**Kick-off: six-axis collaborative robot arm**

Contract manufacturers want an arm that picks parts, drives screws and inspects beside their people, with no fence. They run the cells themselves and pay for every repair, so downtime matters as much as price. We plan 500 arms a year. The arm alone, without its controller, should cost us no more than €12,000 to build.

What it must do:

- Carry 12 kg, gripper included, with the load's centre up to 50 mm beyond the tool face.
- Reach 1,300 mm from the base axis to the wrist centre.
- Repeat within ±0.05 mm.
- Turn the three main joints at 130°/s or more, and the three wrist joints at 250°/s or more.
- Turn at least 240° either way at the base and 300° at the tool.
- Weigh no more than 50 kg, so that two people can lift it.
- Meet IP54 and suit the collaborative rules of ISO 10218-1. It must notice contact at any link, leave no place that traps a finger, and show its state.
- Stay where it is when power fails. A trapped person must be freed without drive power.

What it must fit:

- Pedestal: four M8 threads on a 168 mm circle, and two 6 mm pins 172 mm apart.
- Tool: ISO 9409-1-50-4-M6.
- Supply: 48 V DC, 40 A, with short peaks of 80 A.
- Two 4 mm air lines, Ethernet and tool signals must reach the tool with nothing hanging outside.

A customer's technician should exchange any failed joint within one shift, with hand tools, and not have to teach the positions again.

We machine, grind, fabricate, paint and wire in house. Regular suppliers cover castings and forgings of all kinds, mouldings, extrusions, composites, gears, rubber, electronics and plating.

---

**What the stretched arm asks of each joint**

The worst case is the arm held out level with the full load. I split the reach into a 710 mm upper arm and a 590 mm forearm, and the tool face stands 160 mm past the wrist. The load's centre is then 710 + 590 + 160 + 50 = 1,510 mm from the shoulder axis. With the forearm rolled, the wrist's 150 mm sideways step stretches that to 710 + √(800² + 150²) = 1,524 mm, which gives 117.7 N × 1.524 m = 179 Nm.

The arm's own weight adds nearly as much. My budget beyond the shoulder is 15 kg at 0.3 m, 5 kg at 1.0 m, 4 kg at 1.3 m, 1 kg at 1.4 m and 1 kg of harness at 0.7 m. That is 16.8 kg·m, or 165 Nm, so J2 must hold about 344 Nm.

The same sum at the elbow gives 96 + 44 = 140 Nm. At J4 the load can stand √(150² + 210²) = 258 mm off the axis, which is 30 Nm, or about 36 Nm with the wrist's own weight. J5 sees about 26 Nm.

**Keeping fingers out of the elbow**

I could put upper arm and forearm in one plane, with a fork at the elbow. The fork closes like scissors and limits the fold. Instead the links stand side by side. The upper arm lies to the left of the base axis, and the forearm's axis lies 50 mm to the right of it. The forearm's skin reaches 5 mm left of the base axis, and the upper arm's inner face starts at 100 mm, so at least 95 mm stays open between the two tubes. Each turning seam is 1 mm wide, too narrow for a finger.

The wrist steps 150 mm back to the left, so the tool axis runs 100 mm left of the base axis. Reach to the wrist centre is √(1,300² + 100²) = 1,304 mm.

**Three sizes of drive for six joints**

Planetary gears are cheaper, but their backlash at 1.5 m would spoil the repeatability. I take strain wave gears with frameless motors, all hollow so that the harness can run through the middle.

| Joints | Gear | Rated / peak | Needed |
|---|---|---|---|
| J1, J2 | size 40, 120:1 | 345 / 738 Nm | 344 Nm at J2 |
| J3 | size 32, 120:1 | 178 / 433 Nm | 140 Nm |
| J4 to J6 | size 20, 100:1 | 44 / 96 Nm | 36 Nm at J4 |

The next smaller drive fails at both J2 and J3: 178 Nm cannot hold J2, and 44 Nm cannot hold J3. J1 carries no weight about its upright axis, but I give it J2's drive. One spare then serves both, and the lots double to 1,000 a year, which helps the cost.

The motors match. At J2, 3.85 Nm × 120 × 0.75 efficiency = 347 Nm. J1 turns at 180°/s, which is 30 rpm, or 3,600 rpm at the motor. J6 at 360°/s needs 6,000 rpm. Spring-applied brakes hold the arm when power fails: 7 Nm × 120 = 840 Nm at J2, 384 Nm at J3 and 100 Nm in the wrist, friction aside.

To notice contact I could read motor current, but the gear's friction hides a light touch. So a steel torque sensor sits between each gear and its output. A crossed roller bearing beside it takes the bending. Each output also has its own absolute encoder of 20 bits. One step is 1.24 arc seconds, or 0.009 mm at 1.46 m.

**A joint that comes out as one unit**

The repair target decides the build. Each drive is a cartridge with gear, motor, brake, encoders and board, built and tested on the bench and screwed into its link. Dowels clock the cartridge in its link and the next link on its output. With the absolute encoders, the zeros should survive a repair to within the dowels' play.

The elbow is held to J3 by six M8 screws on a 70 mm circle. At 28 kN each and a friction of 0.1 they grip 6 × 28 × 35 × 0.1 = 588 Nm, against a peak of 433 Nm. Inside J3, the eight M8 screws of the gear's cup sit on a 36 mm circle and grip only 8 × 28 × 18 × 0.1 = 403 Nm. That is ample for the 140 Nm load but short of the peak, so the controller keeps J3 below 400 Nm until that joint is tested. That leaves under 1% on an assumed friction, and no controller limits a collision, so the cup needs more grip, such as a friction shim.

J2's output is harder to reach, because J1's motor stands in front of its screws. I put a hub of 7075-T6 between. It goes onto the output first, with eight M8 on an 84 mm circle. The shoulder is then screwed to the hub by eight M8 on a 132 mm circle, outside J1's motor. The shoulder's flange is a horseshoe 13 mm thick. I estimate about 75 MPa in it at peak torque, still to be tested.

**Links for 500 arms a year**

Milling eight hollow links from solid wastes most of the metal and cannot reach round the corners. Pressure die casting needs a costly tool for each, and cannot free these curved hollows. Sand casting round a core suits both the volume and the cost aim, so base, shoulder, upper arm, elbow, two forearm pieces and two wrists are A356. All are milled at their seats and painted.

Walls are 4.5 mm from the shoulder to the elbow, and 4 mm from the forearm outward. Where the upper arm is narrowest, J2's full peak would bend the plain tube with only 738,000 / 44,000 = 17 MPa, so strength does not set the wall there. Stress and fatigue at the hatch's window and the cap openings are still to be worked out.

The drive housings are turned from 6061-T6, and the sensors and rotor shafts from 42CrMo4. Caps and hatch are moulded in PC-ABS, and the base's covers are laser-cut sheet. The foot's bolts stand in open pockets. J2's peak pulls hardest with the arm over a diagonal: it then lifts one of them, 168 mm from the opposite one, with 738 / 0.168 = 4.4 kN.

Foam gaskets 1.5 mm thick close to 1 mm under most covers. Those under the wrist caps go from 3 to 2 mm. A thin-lipped V-ring seals each turning seam.

**Getting seven lines through six joints**

Two air tubes, Ethernet, two supply cores, a signal cable and the sensor's lead run through each hollow shaft. The largest cable tube has a 22 mm bore, the smallest 13 mm. From J1 to J5 the harness simply twists.

At J6 it would have to twist a full turn each way, so a slip ring carries everything electric and only the two air tubes twist. Three loops in the forearm give the slack to wire J4 before it goes in.

Each joint's board sits at the back of its drive. Its heat goes through an aluminium heat sink into the motor housing and the link. Either of two stop channels cuts the torque and closes the brake. A battery box plugged in at the base lifts one chosen brake to free a person. A light ring on the shoulder shows the state.

**Order of building**

Assembly starts from the upper arm: J2, hub, shoulder, J1 and base, then J3 and outward to the flange. The harness is fed through each joint at mid travel. The supply's lugs are screwed down through the cap openings, J4's before its drive goes in, and the caps go on last. Service strips the arm from the flange inward, but J2 can part at its hub under the shoulder cap with J1 and the base in place.

**Check against the brief**

The model still lacks four things: more grip at the cup of J3's gear, the safety function against finger traps, a safe limit of travel and a harness that bears its twist. The gauge seat and the battery box are only noted in it, not drawn.

- Reach: met, 1,304 mm.
- Payload: J3 to J6 hold it within their ratings. J2 is at its limit, 344 of 345 Nm at full stretch, on estimated weights, so it isn't shown to hold. The weights must be worked out from the model, and parts lightened if they come out higher. Long holds there are to be tested, and the output bearings' moment ratings are to be confirmed.
- Speed: met by the gearing, one joint at a time. When several work hard together, the supply's limit slows them. The slowest main joint is J2 at 150°/s, and the slowest wrist joints make 300°/s.
- Travel: met, ±270° at the base and ±360° at the tool. The controller alone keeps these limits, as I have no hard stops. That stays open: before release it takes hard stops, or a safety function on both stop channels.
- Mass: met, 41 kg.
- Repeatability, IP54, ISO 10218-1 and contact force: to be tested.
- Showing its state: met, by the light ring.
- Finger traps: met at the seams and between the two arm tubes. Missed where the wrist, tool or gripper can close on the rest of the arm, which the controller must keep clear. Before release that must be a safety function on both stop channels, which halts the arm before a gap closes on a finger or hand; the gaps have to be worked out with each gripper, and cost some working room close to the arm.
- Holding without power: met by the brakes, with 840 Nm against 344 at J2, 384 against 140 at J3 and 100 against 36 at J4. Release by the battery box is to be tested.
- Pedestal and tool faces: met, with four M8 on 168 mm and holes for 6 mm pins 172 mm apart; four M6 on 50 mm, a 31.5 mm recess and a 6 mm pin hole.
- Supply: met only because the controller limits the sum. J1 and J2 at full power would want 2.9 kW, and 48 V × 40 A is 1.9 kW.
- Lines to the tool: met, all inside.
- Exchange in one shift: to be tested. J4's board has no cap and comes out with its drive.
- No new teaching: missed for fine work, to be tested for the rest. The 0.02 mm of play at J2's output dowel, 42 mm from the axis, can alone move the tool by 0.7 mm at full stretch, so fine work such as screwdriving may need a touch-up. So each arm comes with a gauge seat, a steel plate whose 31.5 mm spigot and 6 mm pin hold the bare tool flange in place and angle. It is bolted down in the cell before the arm starts work, and there the controller stores all six joint angles. After an exchange the arm returns to it, and the controller corrects the zero of every joint that was parted. How closely the old positions then come back has to be tested.
- Cost: not costed. Parts and labour must be summed against the €12,000. Sand castings, shared drives and turned housings serve it.

The weak spot still open is the harness. In J1 to J5 it twists more per metre than catalogue cable is rated for: at J4, 270° over 112 mm, or 2,400° a metre. J6's air tubes twist as hard. Before release it needs lines made for that, more free length or, at J4, less travel. It is also a wearing part whose life must be tested.

design.py (build123d, millimetres) builds the pieces and their assembly, and ends with product, the parts list, where each made piece names the folder of its shop programs. Its other words: bodies: what moves as one, the first standing still; joins: how the copies of a body hold; joints: a tree, each at 0 in the pose drawn; couples: gears, screws, belts and cables; cables: drawn only; order: each copy with the way it comes from, and how far; show: about six seconds of the product at work; stands: false if it is held, hung or bolted down; mounted: what a wall, door or bench holds; part_of: the larger machine; yearly: how many are made in a year; spec: the ratings, loads, sizes and flows of such a product; drives: what moves each axis; tools: tool points with their payload. Part 1 of 4:

FILE: design.py
"""Six-axis collaborative arm, 1,300 mm reach, 12 kg payload. In the robot's own frame X is forward and Y is left."""
import math
from dataclasses import dataclass, field
from functools import cache
from typing import Callable, NamedTuple

from build123d import *


# ---------------------------------------------------------------- axes
SHOULDER_HEIGHT = 210  # above the foot
UPPER_ARM = 710
FOREARM = 590
FOREARM_OFFSET = -50
WRIST_OFFSET = 150
FLANGE_REACH = 160
HEADING = -90
POSE = dict(J1=0, J2=45, J3=90, J4=0, J5=45, J6=0)
TRAVEL = dict(J1=270, J2=150, J3=150, J4=270, J5=150, J6=360)
SPEED = dict(J1=180, J2=150, J3=210, J4=300, J5=300, J6=360)
TORQUE_LIMIT = dict(J3=400)  # kept by the controller, as the screws of the gear's cup grip 403 Nm

# ---------------------------------------------------------------- seams
GAP = 1  # at each turning seam
J1_SEAM = 97  # above the foot
J2_SEAM = 115  # left of J1
J3_SEAM = 54  # left of J1
ELBOW_SEAM = 124  # along the forearm from J3
FOREARM_SEAM = 392
J4_SEAM = 505
WRIST_SEAM = 75  # J5 and J6, from the middle of the wrist's ball
J1_RECESS = 8
SEAM_GROOVE, SEAM_LIP = (2.5, 1, 0.75), 1.6  # for a turning seam's V-ring: width, depth and the land outside it; how far its lip stands out, free
SPLICE_GROOVE = (0.8, 2)  # width and depth of a fixed seam, which squeezes its O-ring by a fifth

# ---------------------------------------------------------------- skin
SHOULDER_R, ELBOW_R, FOREARM_R, WRIST_R, WRIST_BALL_R = 81, 67, 55, 48, 51
# upper arm: height above J2, half width, inner face, outer face
ARM_ROWS = [(0, 78, 146, 272), (110, 72, 138, 271), (260, 62, 129, 263), (440, 56, 118, 251), (580, 57, 109, 241), (UPPER_ARM, 68, 100, 229)]
ARM_FILLETS = ((20, 45), (46, 55))  # where the tube runs into each barrel: along the barrel, along the tube
FOREARM_ROWS = [(ELBOW_SEAM, FOREARM_R), (190, 51.5), (280, 49), (FOREARM_SEAM, WRIST_R)]
WALL, WRIST_WALL, CAP_WALL = 4.5, 4, 2.5
CAP_FILLET = CAP_WALL / 2  # in the corners between the walls of the hatch and of the shoulder cap
STOCK = 2  # on the machined faces of castings
EDGE = 0.5  # lead-in chamfers
EDGE_BREAK = 0.3  # the mill takes so much off the cut edges of castings that a hand meets; not drawn
SLIP, MILLED_SLIP = 0.04, 0.16  # play of a pilot or a bonded seat, on the diameter; of a pilot in a milled bore
TAP_LEAD = 2  # thread past a screw's tip
FOAM = {1: 1.5, 2: 3}  # closed-cell EPDM gaskets: the gap that a hard stop leaves, and the sheet that fills it
CORD = 1  # of the O-rings in the forearm and under the tool flange
WASHER = (6, 0.5)  # nylon, under the screws of caps and hatch
CAP_BOSS_D, CAP_SPIGOT_D, CAP_SPIGOT_H, CAP_RECESS_D = 9.6, 6.5, 1, 7
LIGHT_RING = (33, 37)  # above the shoulder cap's rim
LIGHT_BORE, LIGHT_BOARD_D, LIGHT_PCD, LIGHT_EYE = 100, 99.6, 70, 58
HATCH_AT, HATCH_SIZE, HATCH_CORNER, HATCH_FLOOR = 282, (66, 120), 7, 146
HATCH_SCREWS, HATCH_WINDOW = (54, 108), (42, 94)
BATTERY = (32, 52, 15)
CLIP_AT, CLIP_HIGH, CLIP_W, HARNESS_D = 53, 18, 10, 14.2  # the harness's clip on the hatch's frame
BRIDGE_T, BRIDGE_W, BRIDGE_FOOT, BRIDGE_TOP, BRIDGE_SLOPE = 1.5, 10, 37.5, 33, 72
CLINCH = (4.2, 0.9, 6.3, 1.5)  # self-clinching nut M3: shank, its length, body, its height

# ---------------------------------------------------------------- base
BASE_ROWS = [(0, 96), (21, 89), (43, 84.4), (65, 82), (J1_SEAM - GAP / 2, SHOULDER_R)]  # height, radius
BASE_LEANS = (22, 1.2)  # of the flare, at the foot and at the seam
BASE_BORE = 134
BOLT_PCD, BOLT, BOLT_SEAT = 168, 8, 14
BOLT_LENGTH = 25
FOOT_PINS = (172, 6, 8)  # two reamed holes for the pedestal's pins: their distance, diameter and depth
POCKET_TOP, POCKET_BACK, POCKET_WIDTHS, POCKET_CORNER = 63, 75, (36, 26), 6.5
BOSS_FACE, BOSS_W, BOSS_H = 97, 80, 90
PANEL, PANEL_SCREWS, PANEL_WINDOW = (76, 84, 3), (66, 74), (56, 46, 33)  # window: width, height, middle
PANEL_PORTS = dict(harness=(10, 27, 25), ethernet=(-16, 45, 16), air_1=(-20, 28, 8), air_2=(-15, 16, 8), release=(4, 50, 8))  # across, height, thread
PAD_FACE, PAD_W, PAD_H = 94, 66, 35
SIDE_PLATE, SIDE_SCREWS, SIDE_AT, SIDE_WINDOW = (56, 23, 2), (46, 14), 19, (34, 13)
EARTH_LUG = (100, 57, 13)  # back as cast, out to the right, high
EARTH_AT = (48, 6.5)  # its screw, on the bare rear face: across, height
BLOCK_CORNER, BLOCK_EDGE, BLOCK_BLEND = 5, 3, 3  # radii of boss, pad and lug: upright edges, top edges, and where they meet the flare
POCKET_RIM = 2
COVER_D, COVER_T, COVER_RECESS, COVER_PCD = 154, 1.5, 4, 147
PLATE_GASKET = (1, 3.5)  # depth and width of the ledge for the gasket under the panel, the side plate and the cover

# ---------------------------------------------------------------- tool ring
RING_CREASE, RING_WAIST, RING_END, RING_R, RING_BORE = 95, 124, 151, 45, 64
RING_SEAM, RING_EDGE = (0.7, 0.4), 1.2  # width and depth of the line at the crease; chamfer at the flange
PORT_HEIGHT, PORT_SEAT = 133, 42
TOOL_PORTS = dict(ethernet=(45, 12, 22), signal=(135, 8, 16), lighting=(225, 8, 16), button=(315, 8, 16))  # angle, thread, spot face
AIR_ANGLE, AIR_PITCH, AIR_SPOT = 270, 11, 11
AIR_THREAD = 8  # the air fittings hold their tubes inside this thread
ZERO_MARK = (90, 1.5, 9, 0.5)  # angle, width, length, depth
# ISO 9409-1-50-4-M6
FLANGE_D, FLANGE_RECESS, FLANGE_PCD, FLANGE_PIN = 63, (31.5, 6), 50, 6
FLANGE_PLATE, FLANGE_SCREW_PCD, FLANGE_SPIGOT, FLANGE_GROOVE = (82, 6), 73, 2, (1.3, 0.8)
FLANGE_DOWEL = (3, 8, 3)  # it clocks the flange on the ring: diameter, length, and how far it stands out
TOOL_BOARD_D, TOOL_BOARD_EYE, TOOL_BOARD_PCD, TOOL_PILLAR = 60, 20, 52, (14, 6)  # pillar: height, stud
SLIP_RING, SLIP_RING_EAR, SLIP_RING_ROTOR = (44, 14), (7, 1.5), (14, 8.4, 7)  # diameter, height; width, thickness; hub, bore, depth of the guide tube's seat
GUIDE, GUIDE_KEY, GUIDE_OUT = (12, 0.5), (3, 5), 2  # the tube that stands still inside J6: outside, wall; width and length of its notch; how far it passes the board

# ---------------------------------------------------------------- standard parts
PITCH = {2.5: 0.45, 3: 0.5, 4: 0.7, 5: 0.8, 6: 1, 8: 1.25, 10: 1.5}
FINE = {8: 1, 12: 1, 16: 1.5, 25: 1.5}  # the pitches of the sockets' threads
CLEAR = {2.5: 2.9, 3: 3.4, 4: 4.5, 5: 5.5, 6: 6.6, 8: 9, 10: 11}
HEAD = {2.5: (4.5, 2), 3: (5.5, 2.5), 4: (7, 3), 5: (8.5, 4), 6: (10, 5), 8: (13, 6), 10: (16, 8)}  # ISO 4762: head, key
LOCK_NUTS = {8: (10, 3), 16: (19, 3), 25: (30, 4)}  # of the panel's sockets: across the flats, height
HARD_WASHERS = {4: (4.3, 9, 0.8), 6: (6.4, 12, 1.6), 8: (8.4, 15, 1.6)}  # ISO 7089, for M8 the narrower ISO 7092: bore, outside, thickness
COUNTERBORE = (6, 3.2)  # for M3
LENGTHS = (5, 6, 8, 10, 12, 14, 16, 20, 25, 30, 35, 40, 45, 50)
BOARD_T, SPACER, ENCODER_H, SEAL_W, PILOT, DOWEL = 1.6, 3, 10, 4, 1.5, 4
DOWEL_FIT, JOURNAL_FIT, TUBE_FIT, SEAL_FIT, PEG_FIT = 0.02, 0.01, 0.03, 0.2, 0.06  # interference, on the diameter
SHIM = 0.5  # the middle one of a set from 0.2 to 0.8
NUT_THREAD, NUT_RELIEF, NUT_FLATS = 7, 1.5, 5  # of a seal nut: height under its seal, plain bore under its thread, height of its flats
SINK_WALL, SINK_SKIRT, SINK_FLOOR, SINK_SLOT, SINK_LIP, BRAKE_PILOT = 1.5, 5, 4, 10, 1, 1
RING_T, RING_GAP, RING_BALL_W = 1.5, 0.5, 4  # the encoder's rings: thickness, air gap, width of the output ring's bearing
RING_LIP = 0.8  # the heat sink and the read heads' carrier each reach so far over that bearing's outer ring
TUBE_GRIND, TUBE_KEYS, TUBE_NOTCH = 0.1, (3, 4), 5  # ground off a cable tube's diameter; widths and length of its two notches
KEY_PLAY, KEY_LEAF, KEY_NOSE = 0.25, 0.3, 0.5  # of the output ring's keys: room at a free flank; thickness of the leaf spring beside the wide key, radius of its nose
KEY_PRESS = 0.03  # the nose is drawn so far into its flank; free, it stands 0.15 beyond it and presses with about 2 N
GAP_PAD = 3.5  # free; the spacers squeeze it by a seventh
GROMMET_LIP = (1.8, 1.5)  # over a board's eye: wide, high
REST = (5, 3, 4)  # a nylon post under a board: its diameter, and the diameter and length of its peg
TERMINAL_PINS, PIN_W, PIN_HOLE = {7: (5.87, 2), 10: (4.43, 3)}, 1.1, 1.85  # under a square terminal, by its width: pitch, pins in a row
LUG_RINGS = {3: 6, 4: 8, 5: 10}  # DIN 46234, by the screw
LUG_BARRELS = {1: (1.6, 5, 3, 0.8), 2.5: (2.3, 5, 3, 0.8), 6: (3.6, 6, 4, 1)}  # by the core's mm2: bore, length, neck, sheet
BEND, WIDEST_BEND = 3.2, 60  # of cables: in diameters; mm
LEAD_PLAY = 1  # round a motor's leads in their window
AIR_GAP = 0.5  # between a rotor and its stator
REAR_SCREW = 12  # one length holds every heat sink and every drive's board
DOWEL_SLOT = 0.6  # a dowel has so much room along the radius in an output bearing's inner ring and in the tool flange, which their pilots centre


@dataclass(frozen=True)
class Drive:
    """A drive cartridge. Z runs toward its output, from the face that it is screwed to. Bolt circles are (diameter, thread, count)."""
    name: str
    gear: int  # size of the strain wave set
    ratio: int
    torque: tuple  # rated, peak
    motor: tuple  # watts, rated and peak torque; the gear passes three quarters of them
    brake_nm: float
    body_d: float
    flange_d: float
    flange_t: float
    mount: tuple
    bearing: tuple  # crossed roller: bore, race, width
    link: tuple
    sensor: tuple  # rim diameter, rim thickness, hub diameter, inner radius and width of the slots, width and count of the spokes
    bulkhead: tuple  # thickness, eye
    spline: tuple  # rigid spline: diameter, width, pilot
    gear_bolts: tuple
    cup: tuple  # flexible spline: diameter, length, thickness of its boss
    cup_bolts: tuple
    stator: tuple  # diameter, bore, length, end turns of its tooth coils; the air gap bears about 16 kPa at the rated torque
    rotor: tuple  # thickness of its rim (magnets and back iron), of its web and of its hub
    shaft: tuple  # journal, bore
    ball: tuple  # name, outside, width
    seal_d: float
    hub_seal: float  # its width
    nut: tuple  # seal nut: thread, pitch, seat of its seal
    tube: tuple  # outside, wall
    ring_ball: tuple  # the output encoder ring's bearing: name, bore, outside
    bundle: tuple  # the cables in the tube: radius of their ring, diameter of the bus's cores
    brake: tuple  # diameter, height, wall of its hub
    rear_bolts: tuple
    leads: tuple  # the three phases: diameter, pitch, mm2 of their lugs
    grams: tuple  # rigid spline, flexible spline, wave generator, stator, rotor, brake

    bearing_top = property(lambda s: s.flange_t + s.bearing[2])
    nose = property(lambda s: s.bearing_top + s.sensor[1])
    cup_top = property(lambda s: s.flange_t + s.cup[2] + 1)
    gear_end = property(lambda s: s.cup_top - s.cup[1])
    spline_top = property(lambda s: s.gear_end + s.spline[1])
    wave_end = property(lambda s: s.gear_end + PILOT + 1)
    web_end = property(lambda s: s.gear_end - 4)
    plate_end = property(lambda s: s.gear_end + PILOT - SEAL_W - 1 - s.ball[2])
    front_ball = property(lambda s: s.plate_end - SHIM)
    stator_top = property(lambda s: s.plate_end - 1)
    stator_end = property(lambda s: s.stator_top - s.stator[2])
    wall_top = property(lambda s: s.stator_end - 1)
    rear_ball = property(lambda s: s.wall_top - s.ball[2])
    motor_end = property(lambda s: s.wall_top - s.ball[2] - 1.5)
    brake_end = property(lambda s: s.motor_end - s.brake[1])
    encoder_end = property(lambda s: s.brake_end - ENCODER_H)
    board_top = property(lambda s: s.encoder_end - SPACER)
    board_face = property(lambda s: s.board_top - BOARD_T)
    tube_d = property(lambda s: s.tube[0] - TUBE_GRIND)
    tube_end = property(lambda s: s.encoder_end + RING_GAP)
    fast_ring = property(lambda s: s.brake_end - RING_GAP - RING_T)  # the backs of the encoder's two rings
    slow_ring = property(lambda s: s.fast_ring - RING_GAP - RING_T)
    ring_seat = property(lambda s: s.encoder_end + SINK_LIP)
    brake_hub = property(lambda s: s.seat_d / 2 + s.brake[2])
    eye_end = property(lambda s: s.nose - 4)
    tube_top = property(lambda s: s.eye_end - 0.6)
    motor_flange = property(lambda s: s.gear_bolts[1] + 1)
    motor_d = property(lambda s: s.stator[0] + 5)
    skirt_d = property(lambda s: s.flange_d + 1.5)
    lead_y = property(lambda s: round(math.sqrt((s.stator[0] / 2 - 2 - s.leads[0] / 2) ** 2 - s.leads[1] ** 2), 1))
    lead_xs = property(lambda s: [k * s.leads[1] for k in (1, 0, -1)])
    lead_window = property(lambda s: 2 * (s.leads[1] + LEAD_PLAY) + s.leads[0])
    shaft_end = property(lambda s: s.fast_ring + RING_GAP)
    seat_top = property(lambda s: s.spline_top - 0.5)
    shaft_top = property(lambda s: s.spline_top + NUT_THREAD - 0.5)
    nut_top = property(lambda s: s.spline_top + NUT_THREAD + SEAL_W + 0.5)
    nut_flats = property(lambda s: s.nut[2] + 6)
    seat_d = property(lambda s: s.shaft[0] - 1)
    lip_d = property(lambda s: s.seal_d - 2)
    eye_d = property(lambda s: s.tube[0] - 1)
    boss_bore = property(lambda s: 1.2 * s.tube[0])
    brake_pilot = property(lambda s: s.ball[1] + 3)
    sink_seat = property(lambda s: s.brake[0] + 1)
    sink_d = property(lambda s: s.sink_seat + 2 * SINK_WALL)
    sink_floor = property(lambda s: s.encoder_end + SINK_FLOOR)
    encoder_d = property(lambda s: s.rear_bolts[0] - 8)
    bundle_d = property(lambda s: 2 * s.bundle[0] + max(s.bundle[1], 4) - 0.2)
    mount_dowel = property(lambda s: min(s.mount[1], DOWEL))


LARGE = Drive("Large", 40, 120, (345, 738), (1450, 3.85, 8.3), 7, body_d=136, flange_d=154, flange_t=12, mount=(145, 5, 12), bearing=(72, 118, 18), link=(84, 8, 8),
              sensor=(100, 8, 60, 30.5, 4, 6, 8), bulkhead=(7, 68), spline=(135, 17, 108), gear_bolts=(120, 6, 12), cup=(102, 53, 6), cup_bolts=(45, 10, 8),
              stator=(104, 74, 38, 5), rotor=(5, 4, 2.5), shaft=(35, 27), ball=("6807", 47, 7), seal_d=42, hub_seal=8, nut=(33, 1, 35), tube=(25, 1.5), ring_ball=("6706", 30, 37), bundle=(5, 4.4),
              brake=(96, 15, 4), rear_bolts=(72, 3, 3), leads=(2.8, 13, 2.5), grams=(720, 170, 800, 910, 350, 600))
MEDIUM = Drive("Medium", 32, 120, (178, 433), (880, 2, 4.85), 3.2, body_d=111, flange_d=126, flange_t=8, mount=(119, 4, 12), bearing=(58, 96, 15), link=(70, 8, 6),
               sensor=(86, 7, 48, 24.5, 3, 5, 6), bulkhead=(9, 56), spline=(110, 14, 88), gear_bolts=(100, 5, 12), cup=(82, 44, 5), cup_bolts=(36, 8, 8),
               stator=(85, 60, 34, 5), rotor=(4.5, 3, 2), shaft=(30, 22), ball=("6806", 42, 7), seal_d=37, hub_seal=4, nut=(28, 1, 30), tube=(20, 1), ring_ball=("6705", 25, 32), bundle=(3.8, 2.7),
               brake=(82, 15, 4), rear_bolts=(72, 3, 3), leads=(2.4, 13, 2.5), grams=(400, 95, 400, 540, 200, 420))
SMALL = Drive("Small", 20, 100, (44, 96), (380, 0.6, 1.3), 1, body_d=72, flange_d=86, flange_t=5, mount=(80, 3, 8), bearing=(45, 68, 12), link=(54, 4, 6),
              sensor=(64, 6, 35, 18, 3, 4, 6), bulkhead=(5, 44), spline=(70, 7.5, 54), gear_bolts=(62, 3, 12), cup=(51, 33.5, 4), cup_bolts=(25, 5, 8),
              stator=(50, 36, 24, 2.5), rotor=(3, 2, 1.5), shaft=(20, 16), ball=("6704", 27, 4), seal_d=26, hub_seal=4, nut=(18, 0.5, 21), tube=(15, 1), ring_ball=("6703", 17, 23), bundle=(3.8, 2.7),
              brake=(54, 12, 1.5), rear_bolts=(44, 2.5, 3), leads=(1.6, 8.6, 1), grams=(90, 35, 60, 130, 60, 140))
GEAR_RINGS = dict(Large=(109, 1.5), Medium=(90, 1.5), Small=(55, 1))  # O-rings: bore, cord
SINK_ANGLE, BRAKE_ANGLE = 60, 30
WINDOW_CORNER = 2  # of the window for a motor's leads
FLAT = 0.5  # on both ends of a rotor shaft


class Splice(NamedTuple):
    """A fixed joint of the forearm."""
    bolts: tuple
    eye: float
    radius: float


ELBOW_SPLICE, WRIST_SPLICE = Splice((76, 6, 6), 62, FOREARM_R), Splice((62, 4, 8), 50, WRIST_R)
SPLICE_T, SPLICE_NUT, SPLICE_SPIGOT, SPLICE_DOWEL = 7, 10, 3, 12

# The shoulder is screwed to a hub on J2's output, by screws that lie outside J1's motor and clear of the cap's lugs
HUB_D, HUB_RIM, HUB_SPIGOT, HUB_PILOT = 148, 11, (104, 3), 2  # spigot: diameter, height; pilot: on the torque sensor
HUB_PCD, HUB_SCREW, HUB_ANGLES, HUB_DOWEL = 132, 8, (-25, 0, 20, 65), (6, 16)  # angles: over the level, on both sides
HUB_FLANGE, HUB_GAP, HUB_FILLET = 13, 56, 2  # the shoulder's flange is a horseshoe: its thickness, the gap that J1 passes through, and the radius round its seat


# ================================================================ features
def polar(radius, angle, z=0):
    return Vector(radius * math.cos(math.radians(angle)), radius * math.sin(math.radians(angle)), z)


def circle_of(bolts, start=None):
    """The (x, y) of a bolt circle; left to itself it straddles the Y axis."""
    pcd, _, count = bolts
    start = 90 + 180 / count if start is None else start
    return [tuple(polar(pcd / 2, start + 360 * k / count))[:2] for k in range(count)]


def corners_of(size):
    return [(sx * size[0] / 2, sy * size[1] / 2) for sx, sy in ((1, 1), (-1, 1), (-1, -1), (1, -1))]


def length_for(grip, thread):
    """The shortest stock screw that passes the grip and has that much thread left."""
    return next(n for n in LENGTHS if n >= grip + thread - 0.01)


def broken(points, size=EDGE):
    """A turned outline of (radius, z) with its outside corners chamfered."""
    turn = math.copysign(1, sum(a[0] * b[1] - b[0] * a[1] for a, b in zip(points, points[1:] + points[:1])))
    out = []
    for a, p, b in zip(points[-1:] + points, points, points[1:] + points[:1]):
        u, v = Vector(a[:2]) - Vector(p[:2]), Vector(b[:2]) - Vector(p[:2])
        cut = min(size, 0.3 * u.length, 0.3 * v.length)
        if turn * v.cross(u).Z > 0.9 * u.length * v.length and p[0] > 0:
            out += [tuple(round(c, 3) for c in Vector(p) + w.normalized() * cut)[:2] for w in (u, v)]
        else:
            out.append(p)
    return out


def turned(points, plane=Plane.XY):
    """An outline of (radius, z) revolved about the plane's normal. A third number is the radius of the arc that leads to that point."""
    with BuildPart(mode=Mode.PRIVATE) as part:
        with BuildSketch(Plane.XZ):
            with BuildLine():
                for a, b in zip(points, points[1:] + points[:1]):
                    RadiusArc(a[:2], b[:2], b[2]) if len(b) > 2 else Line(a[:2], b)
            make_face()
        revolve(axis=Axis.Z)
    return part.part.solid().moved(plane.location)


def annulus(inner_d, outer_d, z0, z1):
    return [(inner_d / 2, z0), (outer_d / 2, z0), (outer_d / 2, z1), (inner_d / 2, z1)]


class Holes(NamedTuple):
    """Holes down from the face of a plane. thread: how deep they are tapped; seat: counterbore diameter and depth."""
    plane: Plane
    spots: list
    d: float
    depth: float
    thread: float = 0
    blind: bool = False
    seat: tuple = ()
    reamed: bool = False
    fine: bool = False

    @property
    def pitch(self):
        return (FINE if self.fine else PITCH)[self.d]

    @property
    def drill(self):
        return round(self.d - self.pitch, 2 if self.d < 4 else 1) if self.thread else self.d

    def solids(self):
        r, wide = self.drill / 2, self.seat[0] / 2 if self.seat else self.d / 2
        outline = [(0, 0.2), (wide, 0.2)] + ([(wide, -self.seat[1]), (self.d / 2, -self.seat[1])] if self.seat else [])
        outline += [(self.d / 2, -self.thread), (r, -self.thread)] if self.thread and self.blind else []
        end = r if self.blind else self.d / 2
        tool = turned(outline + [(end, -self.depth), (0, -self.depth - self.blind * r * math.tan(math.radians(20)))])
        return [tool.moved(self.plane.location * Pos(x, y)) for x, y in self.spots]


def tapped(plane, spots, d, thread):
    return Holes(plane, spots, d, thread + 3 * PITCH[d], thread, blind=True)


def dowel_hole(plane, spot, d, depth, tight=False):
    """A blind hole for so much of a dowel's length; the reamer stops short of the drill's point."""
    return Holes(plane, [spot], d + (-DOWEL_FIT if tight else DOWEL_FIT), depth + 1, blind=True, reamed=True)


def drill(*groups):
    for holes in groups:
        add(holes.solids(), mode=Mode.SUBTRACT)


def up(z):
    return Plane.XY.offset(z)


def down(z):
    return Plane((0, 0, z), x_dir=(1, 0, 0), z_dir=(0, 0, -1))


def slab(plane, size, corner, z0, z1, taper=0):
    """A rounded rectangle between two heights over a plane."""
    with BuildPart(mode=Mode.PRIVATE) as part:
        with BuildSketch(plane.offset(z0)):
            RectangleRounded(size[0], size[1], corner)
        extrude(amount=z1 - z0, taper=taper)
    return part.part.solid()


def above(plane, z=0, size=400):
    return Solid.make_box(size, size, size / 2, Plane(plane.from_local_coords((-size / 2, -size / 2, z)), plane.x_dir, plane.z_dir))


# ================================================================ skin
# A form tells whether a point lies outside (+) or inside (-) a link's skin, or inside the room under a wall. Links are lofted through sections of it.
def ease(t):
    t = min(max(t, 0), 1)
    return t * t * (3 - 2 * t)


def filleted(a, b, share):
    """Two bars run into each other; a and b are the gaps to them in run-outs of the fillet, which fades with its share."""
    return max(share, min(a, b)) - math.hypot(max(share - a, 0), max(share - b, 0))


def toward(ahead, aside):
    """How squarely a round bar's face looks at the other bar."""
    return max(ahead, 0) / math.hypot(ahead, aside, 1)


def between(rows, z):
    """The sizes at z, on a fair curve through the rows."""
    z = min(max(z, rows[0][0]), rows[-1][0])
    k = max(i for i in range(len(rows) - 1) if rows[i][0] <= z)
    slope = lambda i, c: 0 if i in (0, len(rows) - 1) else (rows[i + 1][c] - rows[i - 1][c]) / (rows[i + 1][0] - rows[i - 1][0])
    step = rows[k + 1][0] - rows[k][0]
    t = (z - rows[k][0]) / step
    return [rows[k][c] + (rows[k + 1][c] - rows[k][c]) * ease(t) + step * t * (1 - t) * ((1 - t) * slope(k, c) - t * slope(k + 1, c)) for c in range(1, len(rows[0]))]


def corner_form(ball, crown, leg_z, leg_y):
    """A ball with one leg along Z and one along Y. A leg is (radius, length over which the ball fades into it, run-out of the fillet); crown: 2 is a true ball."""
    def form(x, y, z, wall=0):
        dome = (max(-y, 0) ** crown + max(-z, 0) ** crown) ** (1 / crown)
        a = math.hypot(x, max(y, 0), dome) + wall - ball - (leg_z[0] - ball) * ease(z / leg_z[1])
        b = math.hypot(x, max(z, 0), dome) + wall - ball - (leg_y[0] - ball) * ease(y / leg_y[1])
        return filleted(a / leg_y[2], b / leg_z[2], toward(y, x) * toward(z, x))
    return form


def arm_form(x, y, z, wall=0):
    """The upper arm: an oval tube along Z, with a barrel toward -Y at each end."""
    def oval(u, v, a, b):
        return (math.hypot(u / (a - wall), v / (b - wall)) - 1) * (b - wall)
    half, inner, outer = between(ARM_ROWS, z)
    tube = oval(math.hypot(x, z - min(max(z, 0), UPPER_ARM)), y - (inner + outer) / 2, half, (outer - inner) / 2)
    top = z > UPPER_ARM / 2
    (level, half, inner, outer), seam, radius = (ARM_ROWS[-1], J3_SEAM, ELBOW_R) if top else (ARM_ROWS[0], J2_SEAM, SHOULDER_R)
    middle, depth = (inner + outer) / 2, (outer - inner) / 2
    barrel = oval(math.hypot(x, z - level), max(y - middle, 0), half + (radius - half) * ease((middle - y) / (middle - seam)), depth)
    share = toward(middle - y, x) * toward(level - z if top else z, x)
    return filleted(tube / ARM_FILLETS[top][0], barrel / ARM_FILLETS[top][1], share)


def reach(form, start, way, wall=0, far=170):
    """Where a line from inside a form comes out."""
    near, step = 0, 4
    while form(*(start + way * (near + step)), wall) < 0 and near < far:
        near += step
    x, y, z, u, v, w = *start, *way
    for _ in range(16):
        step /= 2
        near += step * (form(x + u * (near + step), y + v * (near + step), z + w * (near + step), wall) < 0)
    return start + way * near


def section(form, pivot, angle, wall, count=32):
    """Half the outline on a plane through X that leaves the pivot (y, z) at an angle: 0 toward -Z, 90 toward -Y."""
    way = Vector(0, -math.sin(math.radians(angle)), -math.cos(math.radians(angle)))
    start = min((Vector(0, *pivot) + way * s for s in range(20, 200, 4)), key=lambda p: form(*p))
    middle = (reach(form, start, way) + reach(form, start, -way)) / 2
    turns = [2 * math.pi * k / count for k in range(count // 2 + 1)]
    half = [reach(form, middle, Vector(math.sin(t), 0, 0) - way * math.cos(t), wall) for t in turns]
    ways = [Vector((8 * half[1].X - half[2].X) / 6, 0, 0), Vector((half[-3].X - 8 * half[-2].X) / 6, 0, 0)]
    return Edge.make_spline(half, ways, parameters=list(range(len(half))), scale=False)


def fan(z_end, y_end, count=25):
    """Sections round a corner, from one leg's end to the other's."""
    return tuple(((y_end + 5, z_end + 5), 90 * k / (count - 1)) for k in range(count))


def arm_fan(count=61, turning=24):
    """Sections of the upper arm: they swing up from J2, rise along the tube and swing over to J3."""
    rises = [0.06 + ease(min(k + 0.5, count - 1.5 - k) / turning) for k in range(count - 1)]
    low, high, out = 112, UPPER_ARM - 112, []
    for k in range(count):
        swing = lambda steps: 90 * math.sin(min(steps / turning, 1) * math.pi / 2)
        t = sum(rises[:k]) / sum(rises)
        out.append(((J2_SEAM + (J3_SEAM - J2_SEAM) * t - 5, low + (high - low) * t), -swing(k) - 90 + swing(count - 1 - k)))
    return tuple(out)


@cache
def lofted(form, sections, wall=0):
    """A link's skin, or the room under its wall. It runs on past the seams."""
    halves = [section(form, pivot, angle, wall) for pivot, angle in sections]
    side = Shell.make_loft([Wire([half]) for half in halves]).face()
    ends = [Face(Wire([half, half.mirror(Plane.YZ)])) for half in (halves[0], halves[-1])]
    return Solid(Shell([side, side.mirror(Plane.YZ), *ends])).fix()


def outline(form, plane, inset=0, count=40):
    """The line in which a plane cuts a skin, moved in by the inset, as (x, y) on that plane."""
    ends = [plane.to_local_coords(reach(form, plane.origin, plane.y_dir * way)).Y for way in (1, -1)]
    middle, wide = plane.from_local_coords((0, sum(ends) / 2)), (ends[0] - ends[1]) / 2
    narrow = (reach(form, middle, plane.x_dir) - middle).length
    ways = [plane.x_dir * narrow * math.cos(2 * math.pi * k / count) + plane.y_dir * wide * math.sin(2 * math.pi * k / count) for k in range(count)]
    rim = [plane.to_local_coords(reach(form, middle, way.normalized())) for way in ways]
    return [tuple(p + Vector(a.Y - b.Y, b.X - a.X).normalized() * inset)[:2] for a, p, b in zip(rim[-1:] + rim, rim, rim[1:] + rim[:1])]


SHOULDER_LEG = SHOULDER_HEIGHT - J1_SEAM
ELBOW_LEG = J3_SEAM - FOREARM_OFFSET
WRIST_LEG = FOREARM - J4_SEAM
shoulder_form = corner_form(SHOULDER_R, 2.2, (SHOULDER_R, 100, 31), (SHOULDER_R, 100, 33))
elbow_form = corner_form(ELBOW_R, 2, (FOREARM_R, 115, 56), (ELBOW_R, 100, 48))
wrist_form = corner_form(WRIST_BALL_R, 2.1, (WRIST_R, 50, 20), (WRIST_R, 50, 20))
SHOULDER_SKIN = (shoulder_form, fan(SHOULDER_LEG, J2_SEAM))
ELBOW_SKIN = (elbow_form, fan(ELBOW_SEAM, ELBOW_LEG))
WRIST_SKIN = (wrist_form, fan(WRIST_LEG, WRIST_SEAM))
ARM_SKIN = (arm_form, arm_fan())


# ================================================================ caps
def slanted(angle, offset, about=(0, 0, 0)):
    """A plane through X whose normal rises at an angle from +Y."""
    normal = Vector(0, math.cos(math.radians(angle)), math.sin(math.radians(angle)))
    return Plane(Vector(about) + normal * offset, x_dir=(1, 0, 0), z_dir=normal)


@dataclass(frozen=True, eq=False)
class Cap:
    """A cap, cut from its link's skin above a plane. Spots are (x, y) on that plane."""
    skin: tuple
    plane: Plane
    spots: tuple
    gasket: float = 1  # the gap that its spigots leave
    lug: float = 7  # radius of the lugs that take the screws
    bridge: tuple = ()  # the spot of a screw that goes into a sheet bridge
    lip: float = 0  # height of a land round a rim that would run out to a feather edge

    seat = property(lambda s: s.plane.offset(-s.gasket))
    feet = property(lambda s: [(side * BRIDGE_FOOT, s.bridge[1]) for side in (1, -1)] if s.bridge else [])

    def screw_seat(self, spot):
        """The height of the seat for a screw's washer, which leaves its head just under the skin."""
        tops = [reach(self.skin[0], self.plane.from_local_coords(Vector(spot) + polar(2, a)), self.plane.z_dir) for a in range(0, 360, 45)]
        return math.floor(min(self.plane.to_local_coords(p).Z for p in tops) - 3.2 - WASHER[1])


SHOULDER_CAP = Cap(SHOULDER_SKIN, slanted(225, 21), ((59, 41), (-59, 41), (-59, -41), (59, -41)))
ELBOW_CAP = Cap(ELBOW_SKIN, slanted(225, 14), ((31, 43), (-31, 43), (-31, -43), (31, -43)))
WRIST_CAP = Cap(WRIST_SKIN, slanted(225, 0), ((30, -24), (-30, -24)), gasket=2, lug=5.5, bridge=(0, 21))
LOWER_CAP = Cap(ARM_SKIN, slanted(-22.5, 0, (0, 247, 0)), ((31, -15), (-31, -15), (0, 72)), lip=1)
UPPER_CAP = Cap(ARM_SKIN, slanted(20, 0, (0, 201, UPPER_ARM)), ((30, -31), (-30, -31), (0, 84)), lip=1)
HATCH_PLANE = Plane((0, HATCH_FLOOR, HATCH_AT), x_dir=(1, 0, 0), z_dir=(0, -1, 0))
HATCH_GASKET, HATCH_EAR, HATCH_FOOT = 1, 2, 5.6


def lugs(cap):
    """Fingers that stand from a link's wall under each screw."""
    out = []
    for x, y in (*cap.spots, *cap.feet):
        way = cap.plane.x_dir * math.copysign(1, x) if x else cap.plane.y_dir * math.copysign(1, y)
        with BuildPart(mode=Mode.PRIVATE) as lug:
            with BuildSketch(Plane.XZ):
                with BuildLine():
                    tip = CenterArc((0, 0), cap.lug, -90, 86)
                    Polyline(tip @ 1, (cap.lug + 3, 45), (0, 45), tip @ 0)
                make_face()
            revolve(axis=Axis.Z)
        out.append(lug.part.solid().moved(Plane(cap.seat.from_local_coords((x, y, -1.5)), x_dir=cap.plane.z_dir, z_dir=way).location))
    return out


def cap_holes(cap):
    through = cap.lug + 4
    return [Holes(cap.seat, cap.spots, 3, through, through, seat=(CAP_SPIGOT_D + 0.5, CAP_SPIGOT_H))] + [Holes(cap.seat, cap.feet, 3, through, through)] * bool(cap.feet)


def on_cap(cap, wall=0):
    """The skin, or the room under it, with the cap's plane as XY."""
    with BuildPart(mode=Mode.PRIVATE) as dome:
        add(lofted(*cap.skin, wall).moved(cap.plane.location.inverse()) & above(Plane.XY, -8 * bool(wall), 260))
        if cap.lip and not wall:
            with BuildSketch():
                with BuildLine():
                    Spline(*outline(cap.skin[0], cap.plane, -0.15), periodic=True)
                make_face()
            extrude(amount=cap.lip)
    return dome.part


def cap_bosses(cap):
    """Screw bosses; those on lugs end in a spigot that locates the cap."""
    r, spigot, floor = CAP_BOSS_D / 2, CAP_SPIGOT_D / 2, -cap.gasket - CAP_SPIGOT_H
    long = turned([(0, floor), (spigot - 0.3, floor), (spigot, floor + 0.3), (spigot, 0), (r, 0), (r + 1.2, 70), (0, 70)])
    short = turned([(0, BRIDGE_TOP), (r, BRIDGE_TOP), (r + 0.6, BRIDGE_TOP + 30), (0, BRIDGE_TOP + 30)])
    return [long.moved(Pos(*spot)) for spot in cap.spots] + [short.moved(Pos(*cap.bridge))] * bool(cap.bridge)


def cap_recesses(cap):
    out = []
    for spot in (*cap.spots, *[cap.bridge] * bool(cap.bridge)):
        seat, floor = cap.screw_seat(spot), BRIDGE_TOP if spot == cap.bridge else -cap.gasket - CAP_SPIGOT_H
        r, wide = CLEAR[3] / 2, CAP_RECESS_D / 2
        out.append(turned([(0, floor), (r, floor), (r + (seat - floor) / 90, seat), (wide - 0.2, seat), (wide + 0.2, seat + 22), (0, seat + 22)]).moved(Pos(*spot)))
    return out


@cache
def cap_room(cap):
    return on_cap(cap, CAP_WALL).cut(*cap_bosses(cap))


@cache
def make_cap(cap):
    with BuildPart() as part:
        add(on_cap(cap))
        add(cap_room(cap), mode=Mode.SUBTRACT)
        add([boss.cut(above(Plane.XY)) for boss in cap_bosses(cap)[:len(cap.spots)]])
        add(cap_recesses(cap), mode=Mode.SUBTRACT)
    return part.part


LIGHT_SPOTS = circle_of((LIGHT_PCD, 3, 3), 90)
LIGHT_GATE = (0, -LIGHT_PCD / 2)  # the cap's gate mark, for which the light board has a hole


def light_shelf():
    """The shelf in the shoulder cap that carries the light ring and its board."""
    top = LIGHT_RING[0]
    return turned([(LIGHT_EYE / 2, top - CAP_WALL), (120, top - CAP_WALL), (120, top + 60), (LIGHT_EYE / 2 + 1, top + 60)])


def light_holes():
    return Holes(up(LIGHT_RING[0]), LIGHT_SPOTS, CLEAR[3], CAP_WALL + 0.2)


@cache
def shoulder_cap_room():
    """The room under the shelf, rounded where that meets the wall, and the eye through it."""
    with BuildPart(mode=Mode.PRIVATE) as room:
        add(cap_room(SHOULDER_CAP))
        add(light_shelf(), mode=Mode.SUBTRACT)
        fillet(room.faces().filter_by(Plane.XY).sort_by_distance((LIGHT_PCD / 2, 0, LIGHT_RING[0]))[0].outer_wire().edges(), 2 * CAP_FILLET)
    return room.part


@cache
def make_shoulder_cap():
    with BuildPart() as part:
        add(on_cap(SHOULDER_CAP))
        add(shoulder_cap_room(), mode=Mode.SUBTRACT)
        split(bisect_by=up(LIGHT_RING[0]), keep=Keep.BOTTOM)
        add([boss.cut(above(Plane.XY)) for boss in cap_bosses(SHOULDER_CAP)])
        add(cap_recesses(SHOULDER_CAP), mode=Mode.SUBTRACT)
        drill(light_holes())
    return part.part


def light_bore():
    return turned([(0, LIGHT_RING[0] - 1), (LIGHT_BORE / 2 + 0.1, LIGHT_RING[0] - 1), (LIGHT_BORE / 2, LIGHT_RING[1] + 1), (0, LIGHT_RING[1] + 1)])


@cache
def make_light_ring():
    """A diffusing ring; it centres on the light board's edge and is bedded in sealant between cap and crown."""
    with BuildPart() as part:
        add(on_cap(SHOULDER_CAP))
        split(bisect_by=up(LIGHT_RING[0]), keep=Keep.TOP)
        split(bisect_by=up(LIGHT_RING[1]), keep=Keep.BOTTOM)
        add(light_bore(), mode=Mode.SUBTRACT)
    return part.part


def crown_bosses():
    foot = LIGHT_RING[0] + BOARD_T
    boss = turned([(1.2, foot), (3, foot), (3.4, foot + 30), (0.9, foot + 30)])
    return [boss.moved(Pos(*spot)) for spot in LIGHT_SPOTS]


@cache
def make_crown():
    with BuildPart() as part:
        add(on_cap(SHOULDER_CAP))
        split(bisect_by=up(LIGHT_RING[1]), keep=Keep.TOP)
        add(on_cap(SHOULDER_CAP, CAP_WALL).cut(*crown_bosses()), mode=Mode.SUBTRACT)
        add([boss.cut(above(up(LIGHT_RING[1]))) for boss in crown_bosses()])
    return part.part


def gasket_lines(cap):
    return [outline(cap.skin[0], cap.plane.offset(-cap.gasket / 2), inset) for inset in (0.1, 3.6)]


@cache
def make_gasket(cap):
    with BuildPart() as part:
        with BuildSketch():
            for points, mode in zip(gasket_lines(cap), (Mode.ADD, Mode.SUBTRACT)):
                with BuildLine():
                    Spline(*points, periodic=True)
                make_face(mode=mode)
        extrude(amount=FOAM[cap.gasket])
    return part.part


BRIDGE_KNEE = BRIDGE_FOOT - 6  # where the legs leave the lugs
BRIDGE_RISE = BRIDGE_TOP + WRIST_CAP.gasket - BRIDGE_T
BRIDGE_SHOULDER = BRIDGE_KNEE - BRIDGE_RISE / math.tan(math.radians(BRIDGE_SLOPE))
BRIDGE_END = BRIDGE_FOOT + 3.5


@cache
def make_bridge():
    """It spans the drive in a wrist and takes the cap's third screw."""
    half = [(BRIDGE_END, BRIDGE_T / 2), (BRIDGE_KNEE, BRIDGE_T / 2), (BRIDGE_SHOULDER, BRIDGE_RISE + BRIDGE_T / 2)]
    with BuildPart() as part:
        with BuildSketch(Plane.XZ):
            with BuildLine():
                FilletPolyline(*half, *[(-x, z) for x, z in half[::-1]], radius=1.5 * BRIDGE_T)
                offset(amount=BRIDGE_T / 2, side=Side.BOTH, kind=Kind.INTERSECTION)
            make_face()
            with Locations((0, 0)):
                Rectangle(2 * BRIDGE_END, 4 * BRIDGE_TOP, mode=Mode.INTERSECT)
        extrude(amount=BRIDGE_W / 2, both=True)
        drill(Holes(up(BRIDGE_T), [(BRIDGE_FOOT, 0), (-BRIDGE_FOOT, 0)], CLEAR[3], 2), Holes(up(BRIDGE_RISE + BRIDGE_T), [(0, 0)], CLINCH[0], 2))
    return part.part


def on_hatch(wall=0):
    return lofted(*ARM_SKIN, wall).moved(HATCH_PLANE.location.inverse())


BATTERY_SPOTS = [(0, side * (BATTERY[1] / 2 + 6)) for side in (1, -1)]
BATTERY_SEAT = 4


def hatch_ears():
    """The scallops at the hatch's corners, with their screw holes."""
    top = HATCH_GASKET + HATCH_EAR
    with BuildPart(mode=Mode.PRIVATE) as ears:
        with BuildSketch(up(top)):
            with Locations(*corners_of((HATCH_SCREWS[0] + 9, HATCH_SCREWS[1] + 9))):
                RectangleRounded(18, 18, 4.5)
        extrude(amount=25, taper=-2)
        fillet(ears.faces().group_by(Axis.Z)[0].edges(), CAP_FILLET)
        add(Holes(up(top), corners_of(HATCH_SCREWS), CLEAR[3], HATCH_EAR).solids())
    return ears.part


def hatch_feet():
    """Stops that pass through the gasket and bear on the pocket's floor."""
    return [turned(annulus(CLEAR[3], HATCH_FOOT, 0, HATCH_GASKET)).moved(Pos(*spot)) for spot in corners_of(HATCH_SCREWS)]


@cache
def hatch_room():
    boss, (plan_x, plan_y) = turned([(1.2, BATTERY_SEAT), (3, BATTERY_SEAT), (3.4, 30), (0.9, 30)]), (side / 2 - CAP_WALL for side in HATCH_SIZE)
    with BuildPart(mode=Mode.PRIVATE) as room:
        with BuildSketch(up(-2)):
            Rectangle(2 * plan_x, 2 * plan_y)
            with Locations(*corners_of((HATCH_SCREWS[0] + 9, HATCH_SCREWS[1] + 9))):
                RectangleRounded(18 + 2 * CAP_WALL, 18 + 2 * CAP_WALL, 4.5 + CAP_WALL, mode=Mode.SUBTRACT)
        extrude(amount=28, taper=2)
        add(on_hatch(CAP_WALL), mode=Mode.INTERSECT)
        roof = room.edges().filter_by(lambda edge: all(v.Z > 0 for v in edge.vertices()) and abs(edge.center().X) > 1)
        upright = room.edges().filter_by(lambda edge: edge.center().Z > 0 and any(v.Z < 0 and (abs(v.X) > plan_x - 0.1 or abs(v.Y) > plan_y - 0.1) for v in edge.vertices()))
        fillet(roof + upright, CAP_FILLET)
        add([boss.moved(Pos(*spot)) for spot in BATTERY_SPOTS], mode=Mode.SUBTRACT)
    return room.part


@cache
def hatch_outside():
    return slab(Plane.XY, HATCH_SIZE, HATCH_CORNER, HATCH_GASKET, 30, taper=1.5) & on_hatch()


@cache
def make_hatch():
    with BuildPart() as part:
        add(hatch_outside())
        add(hatch_room(), mode=Mode.SUBTRACT)
        add(hatch_ears(), mode=Mode.SUBTRACT)
        add(hatch_feet())
    return part.part


@cache
def make_hatch_gasket():
    with BuildPart() as part:
        with BuildSketch():
            RectangleRounded(HATCH_SIZE[0] + 1, HATCH_SIZE[1] + 1, HATCH_CORNER + 0.5)
            RectangleRounded(*HATCH_WINDOW, HATCH_CORNER, mode=Mode.SUBTRACT)
            with Locations(*corners_of(HATCH_SCREWS)):
                Circle(HATCH_FOOT / 2 + 0.2, mode=Mode.SUBTRACT)
        extrude(amount=FOAM[HATCH_GASKET])
    return part.part

# ================================================================ cast links
class End(NamedTuple):
    """An end of a link. Its plane lies on the face and looks outward.
    A "mount" carries a drive, an "output" is screwed to one, and a "hub" to the hub on one; a "bolted" end is screwed to a "tapped" one."""
    kind: str
    plane: Plane
    size: object
    radius: float
    recess: float = 0  # of the drive's mounting face, behind the seam
    clock: float = 0  # where the drive's dowel stands
    relief: tuple = ()  # diameter and depth of a cut that lets the drive pass the cap's lugs

    @property
    def seat(self):
        """How deep the face lies that the next part bears on."""
        return self.size.nose - GAP - self.recess + (HUB_RIM - HUB_PILOT) * (self.kind == "hub") if self.kind in ("output", "hub") else self.recess

    @property
    def back(self):
        """How deep the flange's inner face lies."""
        return self.seat + {"mount": lambda: 3.2 * self.size.mount[1] + 2, "output": lambda: self.size.bulkhead[0], "hub": lambda: HUB_FLANGE,
                            "bolted": lambda: SPLICE_T, "tapped": lambda: SPLICE_NUT}[self.kind]()

    @property
    def bores(self):
        """The machined steps: diameter, depth."""
        s = self.size
        if self.kind == "mount":
            return [(s.skirt_d, self.recess)] * bool(self.recess) + [(s.body_d, self.back)]
        if self.kind == "output":
            return [(s.skirt_d, self.seat - 2), (s.sensor[0], self.seat), (s.bulkhead[1], self.back + STOCK)]
        if self.kind == "hub":
            return [(s.skirt_d, self.seat), (HUB_SPIGOT[0], self.back + STOCK)]
        return [(s.eye, self.back + STOCK)] if self.kind == "bolted" else []

    @property
    def bolts(self):
        """The screws that pass through the flange: their circle, thread and spots."""
        if self.kind == "hub":
            return HUB_PCD, HUB_SCREW, [tuple(polar(HUB_PCD / 2, turn))[:2] for angle in HUB_ANGLES for turn in (angle, 180 - angle)]
        bolts = self.size.link if self.kind == "output" else self.size.bolts
        return *bolts[:2], circle_of(bolts)

    @property
    def groove(self):
        """The inner and outer radius of the groove for a mount's V-ring."""
        return self.radius - SEAM_GROOVE[2] - SEAM_GROOVE[0], self.radius - SEAM_GROOVE[2]

    @property
    def back_face(self):
        """The diameter of the machined face under the screws' washers."""
        return self.bolts[0] + HARD_WASHERS[self.bolts[1]][1] + 2

    @property
    def dowel(self):
        """The spot of the dowel that clocks the next part, between two screws."""
        if self.kind == "mount":
            return tuple(polar(self.size.mount[0] / 2, self.clock))[:2]
        return 0, self.bolts[0] / 2 * (1 if self.kind in ("output", "hub") else self.plane.z_dir.Z)

    @property
    def holes(self):
        s, face, through = self.size, self.plane.offset(-self.seat), self.back - self.seat + 0.5
        if self.kind == "mount":
            return [tapped(face, circle_of(s.mount), s.mount[1], mount_screw(s) - s.bearing_top + 1.5 * PITCH[s.mount[1]]), dowel_hole(face, self.dowel, s.mount_dowel, mount_dowel_length(s) - s.flange_t + 1)]
        if self.kind == "tapped":
            return [Holes(face, circle_of(s.bolts), s.bolts[1], through, through), dowel_hole(face, self.dowel, DOWEL, SPLICE_DOWEL / 2, tight=True)]
        return [Holes(face, self.bolts[2], CLEAR[self.bolts[1]], through), Holes(face, [self.dowel], (HUB_DOWEL[0] if self.kind == "hub" else DOWEL) + DOWEL_FIT, through, reamed=True)]

    def flange(self):
        """What the core leaves free at this end."""
        wide, depth = self.radius + 6, self.back + STOCK * (self.kind in ("output", "hub", "bolted"))
        if self.kind == "mount":
            bore = self.size.body_d / 2 - STOCK
            ridge = (self.radius + 1, bore + STOCK - 1 - self.radius - depth)
            return turned([(bore, 20), (wide + 14, 20), (wide + 14, ridge[1] + 15), ridge, (bore + STOCK, -depth), (bore, -depth + STOCK)], self.plane)
        if self.kind == "tapped":
            return turned([(self.size.eye / 2 - 5, 20), (wide, 20), (wide, -depth - 12), (wide - 12, -depth), (self.size.eye / 2 - 5, -depth)], self.plane)
        eye = self.bores[-1][0] / 2 - STOCK
        if self.kind == "hub":
            return self.horseshoe(eye, wide + 16, depth)
        mouth = [(eye, STOCK - self.seat), (self.size.sensor[0] / 2 - STOCK, STOCK - self.seat), (self.size.sensor[0] / 2, 2 + STOCK - self.seat), (self.size.skirt_d / 2 - STOCK - 3, 2 + STOCK - self.seat),
                 (self.size.skirt_d / 2 - STOCK, 5 + STOCK - self.seat), (self.size.skirt_d / 2 - STOCK, 20)] if self.kind == "output" else [(eye, 20)]
        return turned([*mouth, (wide, 20), (wide, -depth), (eye, -depth)], self.plane)

    def horseshoe(self, eye, wide, depth):
        """The shoulder's thick flange, open below, where J1's gear and motor stand."""
        s, bore, floor = self.size, self.size.skirt_d / 2 - STOCK, STOCK - self.seat
        gear, motor = s.body_d / 2 + 1.5, s.motor_d / 2 + 2.5
        step = SHOULDER_LEG - HALF - J1_RECESS + s.web_end - s.motor_flange - s.gear_bolts[1] - 2.5
        with BuildPart(mode=Mode.PRIVATE) as flange:
            add(turned([(eye, floor), (bore - 3, floor), (bore, floor + 3), (bore, 20), (wide, 20), (wide, -depth - 5), (self.radius - 3, -depth - 5), (self.radius - 8, -depth), (eye, -depth)], self.plane))
            add(turned([(0, 0), (motor, 0), (motor, step - 8), (gear, step), (gear, wide + 5), (0, wide + 5)]), mode=Mode.SUBTRACT)
            with BuildSketch(self.plane.offset(floor + 3)):
                Circle(bore)
                with Locations((0, -bore / 2)):
                    Rectangle(HUB_GAP, bore, mode=Mode.INTERSECT)
            extrude(amount=-HUB_FLANGE - 2 * STOCK - 4, mode=Mode.SUBTRACT)
        return flange.part

    def cut(self):
        """What is machined away at this end."""
        wide = self.radius + 4
        if self.kind == "tapped":
            r, (width, depth) = (self.size.eye - MILLED_SLIP) / 2, SPLICE_GROOVE
            return turned([(0, 20), (0, SPLICE_SPIGOT), (r - EDGE, SPLICE_SPIGOT), (r, SPLICE_SPIGOT - EDGE), (r, 0), (self.radius - depth, 0), (self.radius - depth, -width), (wide, -width), (wide, 20)], self.plane)
        points, z = [(0, 20), (wide, 20), (wide, 0)], 0
        if self.kind == "mount":
            (inner, outer), floor = self.groove, -SEAM_GROOVE[1]
            points, z = points + [(outer, 0), (outer, floor)] + [(inner, floor), (inner, 0)] * (not self.recess), floor * bool(self.recess)
        for d, depth in self.bores:
            corner = [(d / 2, HUB_FILLET - depth), (d / 2 - HUB_FILLET, -depth, HUB_FILLET)] if self.kind == "hub" and not z else [(d / 2, -depth)]
            points, z = points + [(d / 2 + EDGE, z), (d / 2, z - EDGE), *corner], -depth
        if self.relief:
            points += [(self.relief[0] / 2, z), (self.relief[0] / 2, -self.relief[1])]
        if self.kind != "mount":
            points[-1:] = [(points[-1][0], -self.back), (self.back_face / 2, -self.back), (self.back_face / 2, -self.back - 4)]
        return turned(points + [(0, points[-1][1])], self.plane)


def mount_screw(size):
    return length_for(size.bearing_top, 2 * size.mount[1])


def mount_dowel_length(size):
    return length_for(size.flange_t, 3)


def facing(way, at):
    return Plane(at, x_dir=(1, 0, 0), z_dir=way)


@dataclass(frozen=True, eq=False)
class Link:
    """A cored casting, parted on its plane of symmetry X = 0."""
    outside: Callable  # the skin, or with a wall the room under it
    wall: float
    ends: tuple
    caps: tuple = ()
    hatch: bool = False


def forearm_skin(z0, z1):
    @cache
    def skin(wall=0):
        radius = lambda z: between([(ELBOW_SEAM - 60, FOREARM_R + 3), *FOREARM_ROWS, (FOREARM, WRIST_R)], z)[0] - wall
        heights = [z0 - 7 + (z1 - z0 + 14) * k / 8 for k in range(9)]
        with BuildPart(mode=Mode.PRIVATE) as part:
            with BuildSketch(Plane.YZ):
                with BuildLine():
                    side = Spline(*[(radius(z), z) for z in heights]) if z0 < FOREARM_SEAM else Line((WRIST_R - wall, heights[0]), (WRIST_R - wall, heights[-1]))
                    Polyline(side @ 1, (0, heights[-1]), (0, heights[0]), side @ 0)
                make_face()
            revolve(axis=Axis.Z)
        return part.part.solid()
    return skin


def skin_of(skin):
    return lambda wall=0: lofted(*skin, wall)


HALF = GAP / 2
Y, Z = (0, 1, 0), (0, 0, 1)
SHOULDER = Link(skin_of(SHOULDER_SKIN), WALL, (End("mount", facing(Z, (0, 0, SHOULDER_LEG - HALF)), LARGE, SHOULDER_R, J1_RECESS, clock=180),
                                               End("hub", facing(Y, (0, J2_SEAM - HALF, 0)), LARGE, SHOULDER_R)), (SHOULDER_CAP,))
ARM = Link(skin_of(ARM_SKIN), WALL, (End("mount", facing((0, -1, 0), (0, J2_SEAM + HALF, 0)), LARGE, SHOULDER_R),
                                     End("mount", facing((0, -1, 0), (0, J3_SEAM + HALF, UPPER_ARM)), MEDIUM, ELBOW_R, clock=180)), (LOWER_CAP, UPPER_CAP), hatch=True)
ELBOW = Link(skin_of(ELBOW_SKIN), WALL, (End("output", facing(Y, (0, ELBOW_LEG - HALF, 0)), MEDIUM, ELBOW_R),
                                         End("bolted", facing(Z, (0, 0, ELBOW_SEAM)), ELBOW_SPLICE, FOREARM_R)), (ELBOW_CAP,))
FOREARM_TUBE = Link(forearm_skin(ELBOW_SEAM, FOREARM_SEAM), WRIST_WALL, (End("tapped", down(ELBOW_SEAM), ELBOW_SPLICE, FOREARM_R), End("tapped", up(FOREARM_SEAM), WRIST_SPLICE, WRIST_R)))
ROLL_HOUSING = Link(forearm_skin(FOREARM_SEAM, J4_SEAM), WRIST_WALL, (End("bolted", down(FOREARM_SEAM), WRIST_SPLICE, WRIST_R), End("mount", up(J4_SEAM - HALF), SMALL, WRIST_R)))
INNER_WRIST = Link(skin_of(WRIST_SKIN), WRIST_WALL, (End("output", up(WRIST_LEG - HALF), SMALL, WRIST_R), End("mount", facing(Y, (0, WRIST_SEAM - HALF, 0)), SMALL, WRIST_R, relief=(SMALL.sink_d + 1, 64))), (WRIST_CAP,))
OUTER_WRIST = Link(skin_of(WRIST_SKIN), WRIST_WALL, (End("output", facing(Y, (0, WRIST_SEAM - HALF, 0)), SMALL, WRIST_R), End("mount", up(WRIST_SEAM - HALF), SMALL, WRIST_R, clock=180)), (WRIST_CAP,))
HATCH_POCKET = (HATCH_SIZE[0] + 1.4, HATCH_SIZE[1] + 1.4)
HATCH_FRAME = 6  # under the pocket's floor


@cache
def core_room(link):
    """The hollow of a link as cast."""
    with BuildPart(mode=Mode.PRIVATE) as room:
        add(link.outside(link.wall))
        add([end.flange() for end in link.ends], mode=Mode.SUBTRACT)
        for cap in link.caps:
            add(lugs(cap), mode=Mode.SUBTRACT)
        if link.hatch:
            add(slab(HATCH_PLANE, (150, HATCH_POCKET[1] + 2 * link.wall), 5, -HATCH_FRAME, 40), mode=Mode.SUBTRACT)
            add(slab(HATCH_PLANE, HATCH_WINDOW, HATCH_CORNER, -HATCH_FRAME - 2, 40))
    return room.part


def hatch_holes():
    through = HATCH_FRAME + 0.5
    return [Holes(HATCH_PLANE, corners_of(HATCH_SCREWS), 3, through, through), Holes(HATCH_PLANE, [(0, CLIP_AT)], CLEAR[3], through, seat=COUNTERBORE)]


@cache
def make_link(link):
    with BuildPart() as part:
        add(link.outside())
        add(core_room(link), mode=Mode.SUBTRACT)
        for cap in link.caps:
            add(above(cap.seat, size=260), mode=Mode.SUBTRACT)
        for end in link.ends:
            add(end.cut(), mode=Mode.SUBTRACT)
        if link.hatch:
            add(slab(HATCH_PLANE, HATCH_POCKET, HATCH_CORNER + 0.7, 0, 40), mode=Mode.SUBTRACT)
            drill(*hatch_holes())
        drill(*(holes for end in link.ends for holes in end.holes), *(holes for cap in link.caps for holes in cap_holes(cap)))
    return part.part


# ================================================================ base
BASE_END = End("output", up(J1_SEAM - HALF), LARGE, SHOULDER_R, J1_RECESS)
BASE_ROOF = J1_SEAM - HALF - BASE_END.back - STOCK
BOLT_ANGLES = (45, 135, 225, 315)
BOSS_PLANE = Plane((-BOSS_FACE, 0, 0), x_dir=(0, -1, 0), z_dir=(-1, 0, 0))
PAD_PLANE = Plane((0, -PAD_FACE, SIDE_AT), x_dir=(1, 0, 0), z_dir=(0, -1, 0))
PANEL_SPOTS = [(x, y + BOSS_H / 2) for x, y in corners_of(PANEL_SCREWS)]
COVER_SPOTS = circle_of((COVER_PCD, 3, 6), 30)


class Window(NamedTuple):
    """An opening in the base's wall, with a ledge round it for its gasket."""
    plane: Plane
    size: tuple
    corner: float
    depth: float

    def grown(self, by):
        return [side + 2 * by for side in self.size], self.corner + by


REAR_WINDOW, PAD_WINDOW = Window(BOSS_PLANE.shift_origin((-BOSS_FACE, 0, PANEL_WINDOW[2])), PANEL_WINDOW[:2], 8.5, 39), Window(PAD_PLANE, SIDE_WINDOW, 5.5, 31)
GASKET_W = PLATE_GASKET[1] - 0.3


def radial(angle, radius, z):
    """A plane that looks outward from the Z axis, with its Y along Z."""
    return Plane(polar(radius, angle, z), x_dir=polar(1, angle + 90), z_dir=polar(1, angle))


def base_holes():
    return dict(bolts=Holes(down(0), circle_of((BOLT_PCD, BOLT, 4)), CLEAR[BOLT], BOLT_SEAT + 0.5), cover=tapped(down(COVER_RECESS), COVER_SPOTS, 3, 5.5),
                pins=Holes(down(0), circle_of((FOOT_PINS[0], 0, 2), 90), *FOOT_PINS[1:], blind=True, reamed=True),
                panel=tapped(BOSS_PLANE, PANEL_SPOTS, 3, 6), side=tapped(PAD_PLANE, corners_of(SIDE_SCREWS), 3, 7), earth=tapped(BOSS_PLANE, [EARTH_AT], 4, 10))


POCKET_CORNERS = [(side * POCKET_WIDTHS[k] / 2, z) for side, k, z in ((-1, 0, BOLT_SEAT), (1, 0, BOLT_SEAT), (1, 1, POCKET_TOP), (-1, 1, POCKET_TOP))]
POCKET_FILLET = 2
BASE_MOUTH = LARGE.skirt_d / 2 - STOCK  # the radius of the core at the seam


def base_flare():
    """The base's outside, as (radius, height)."""
    return Edge.make_spline([Vector(r, z) for z, r in BASE_ROWS], tangents=[polar(1, 90 + angle) for angle in BASE_LEANS])
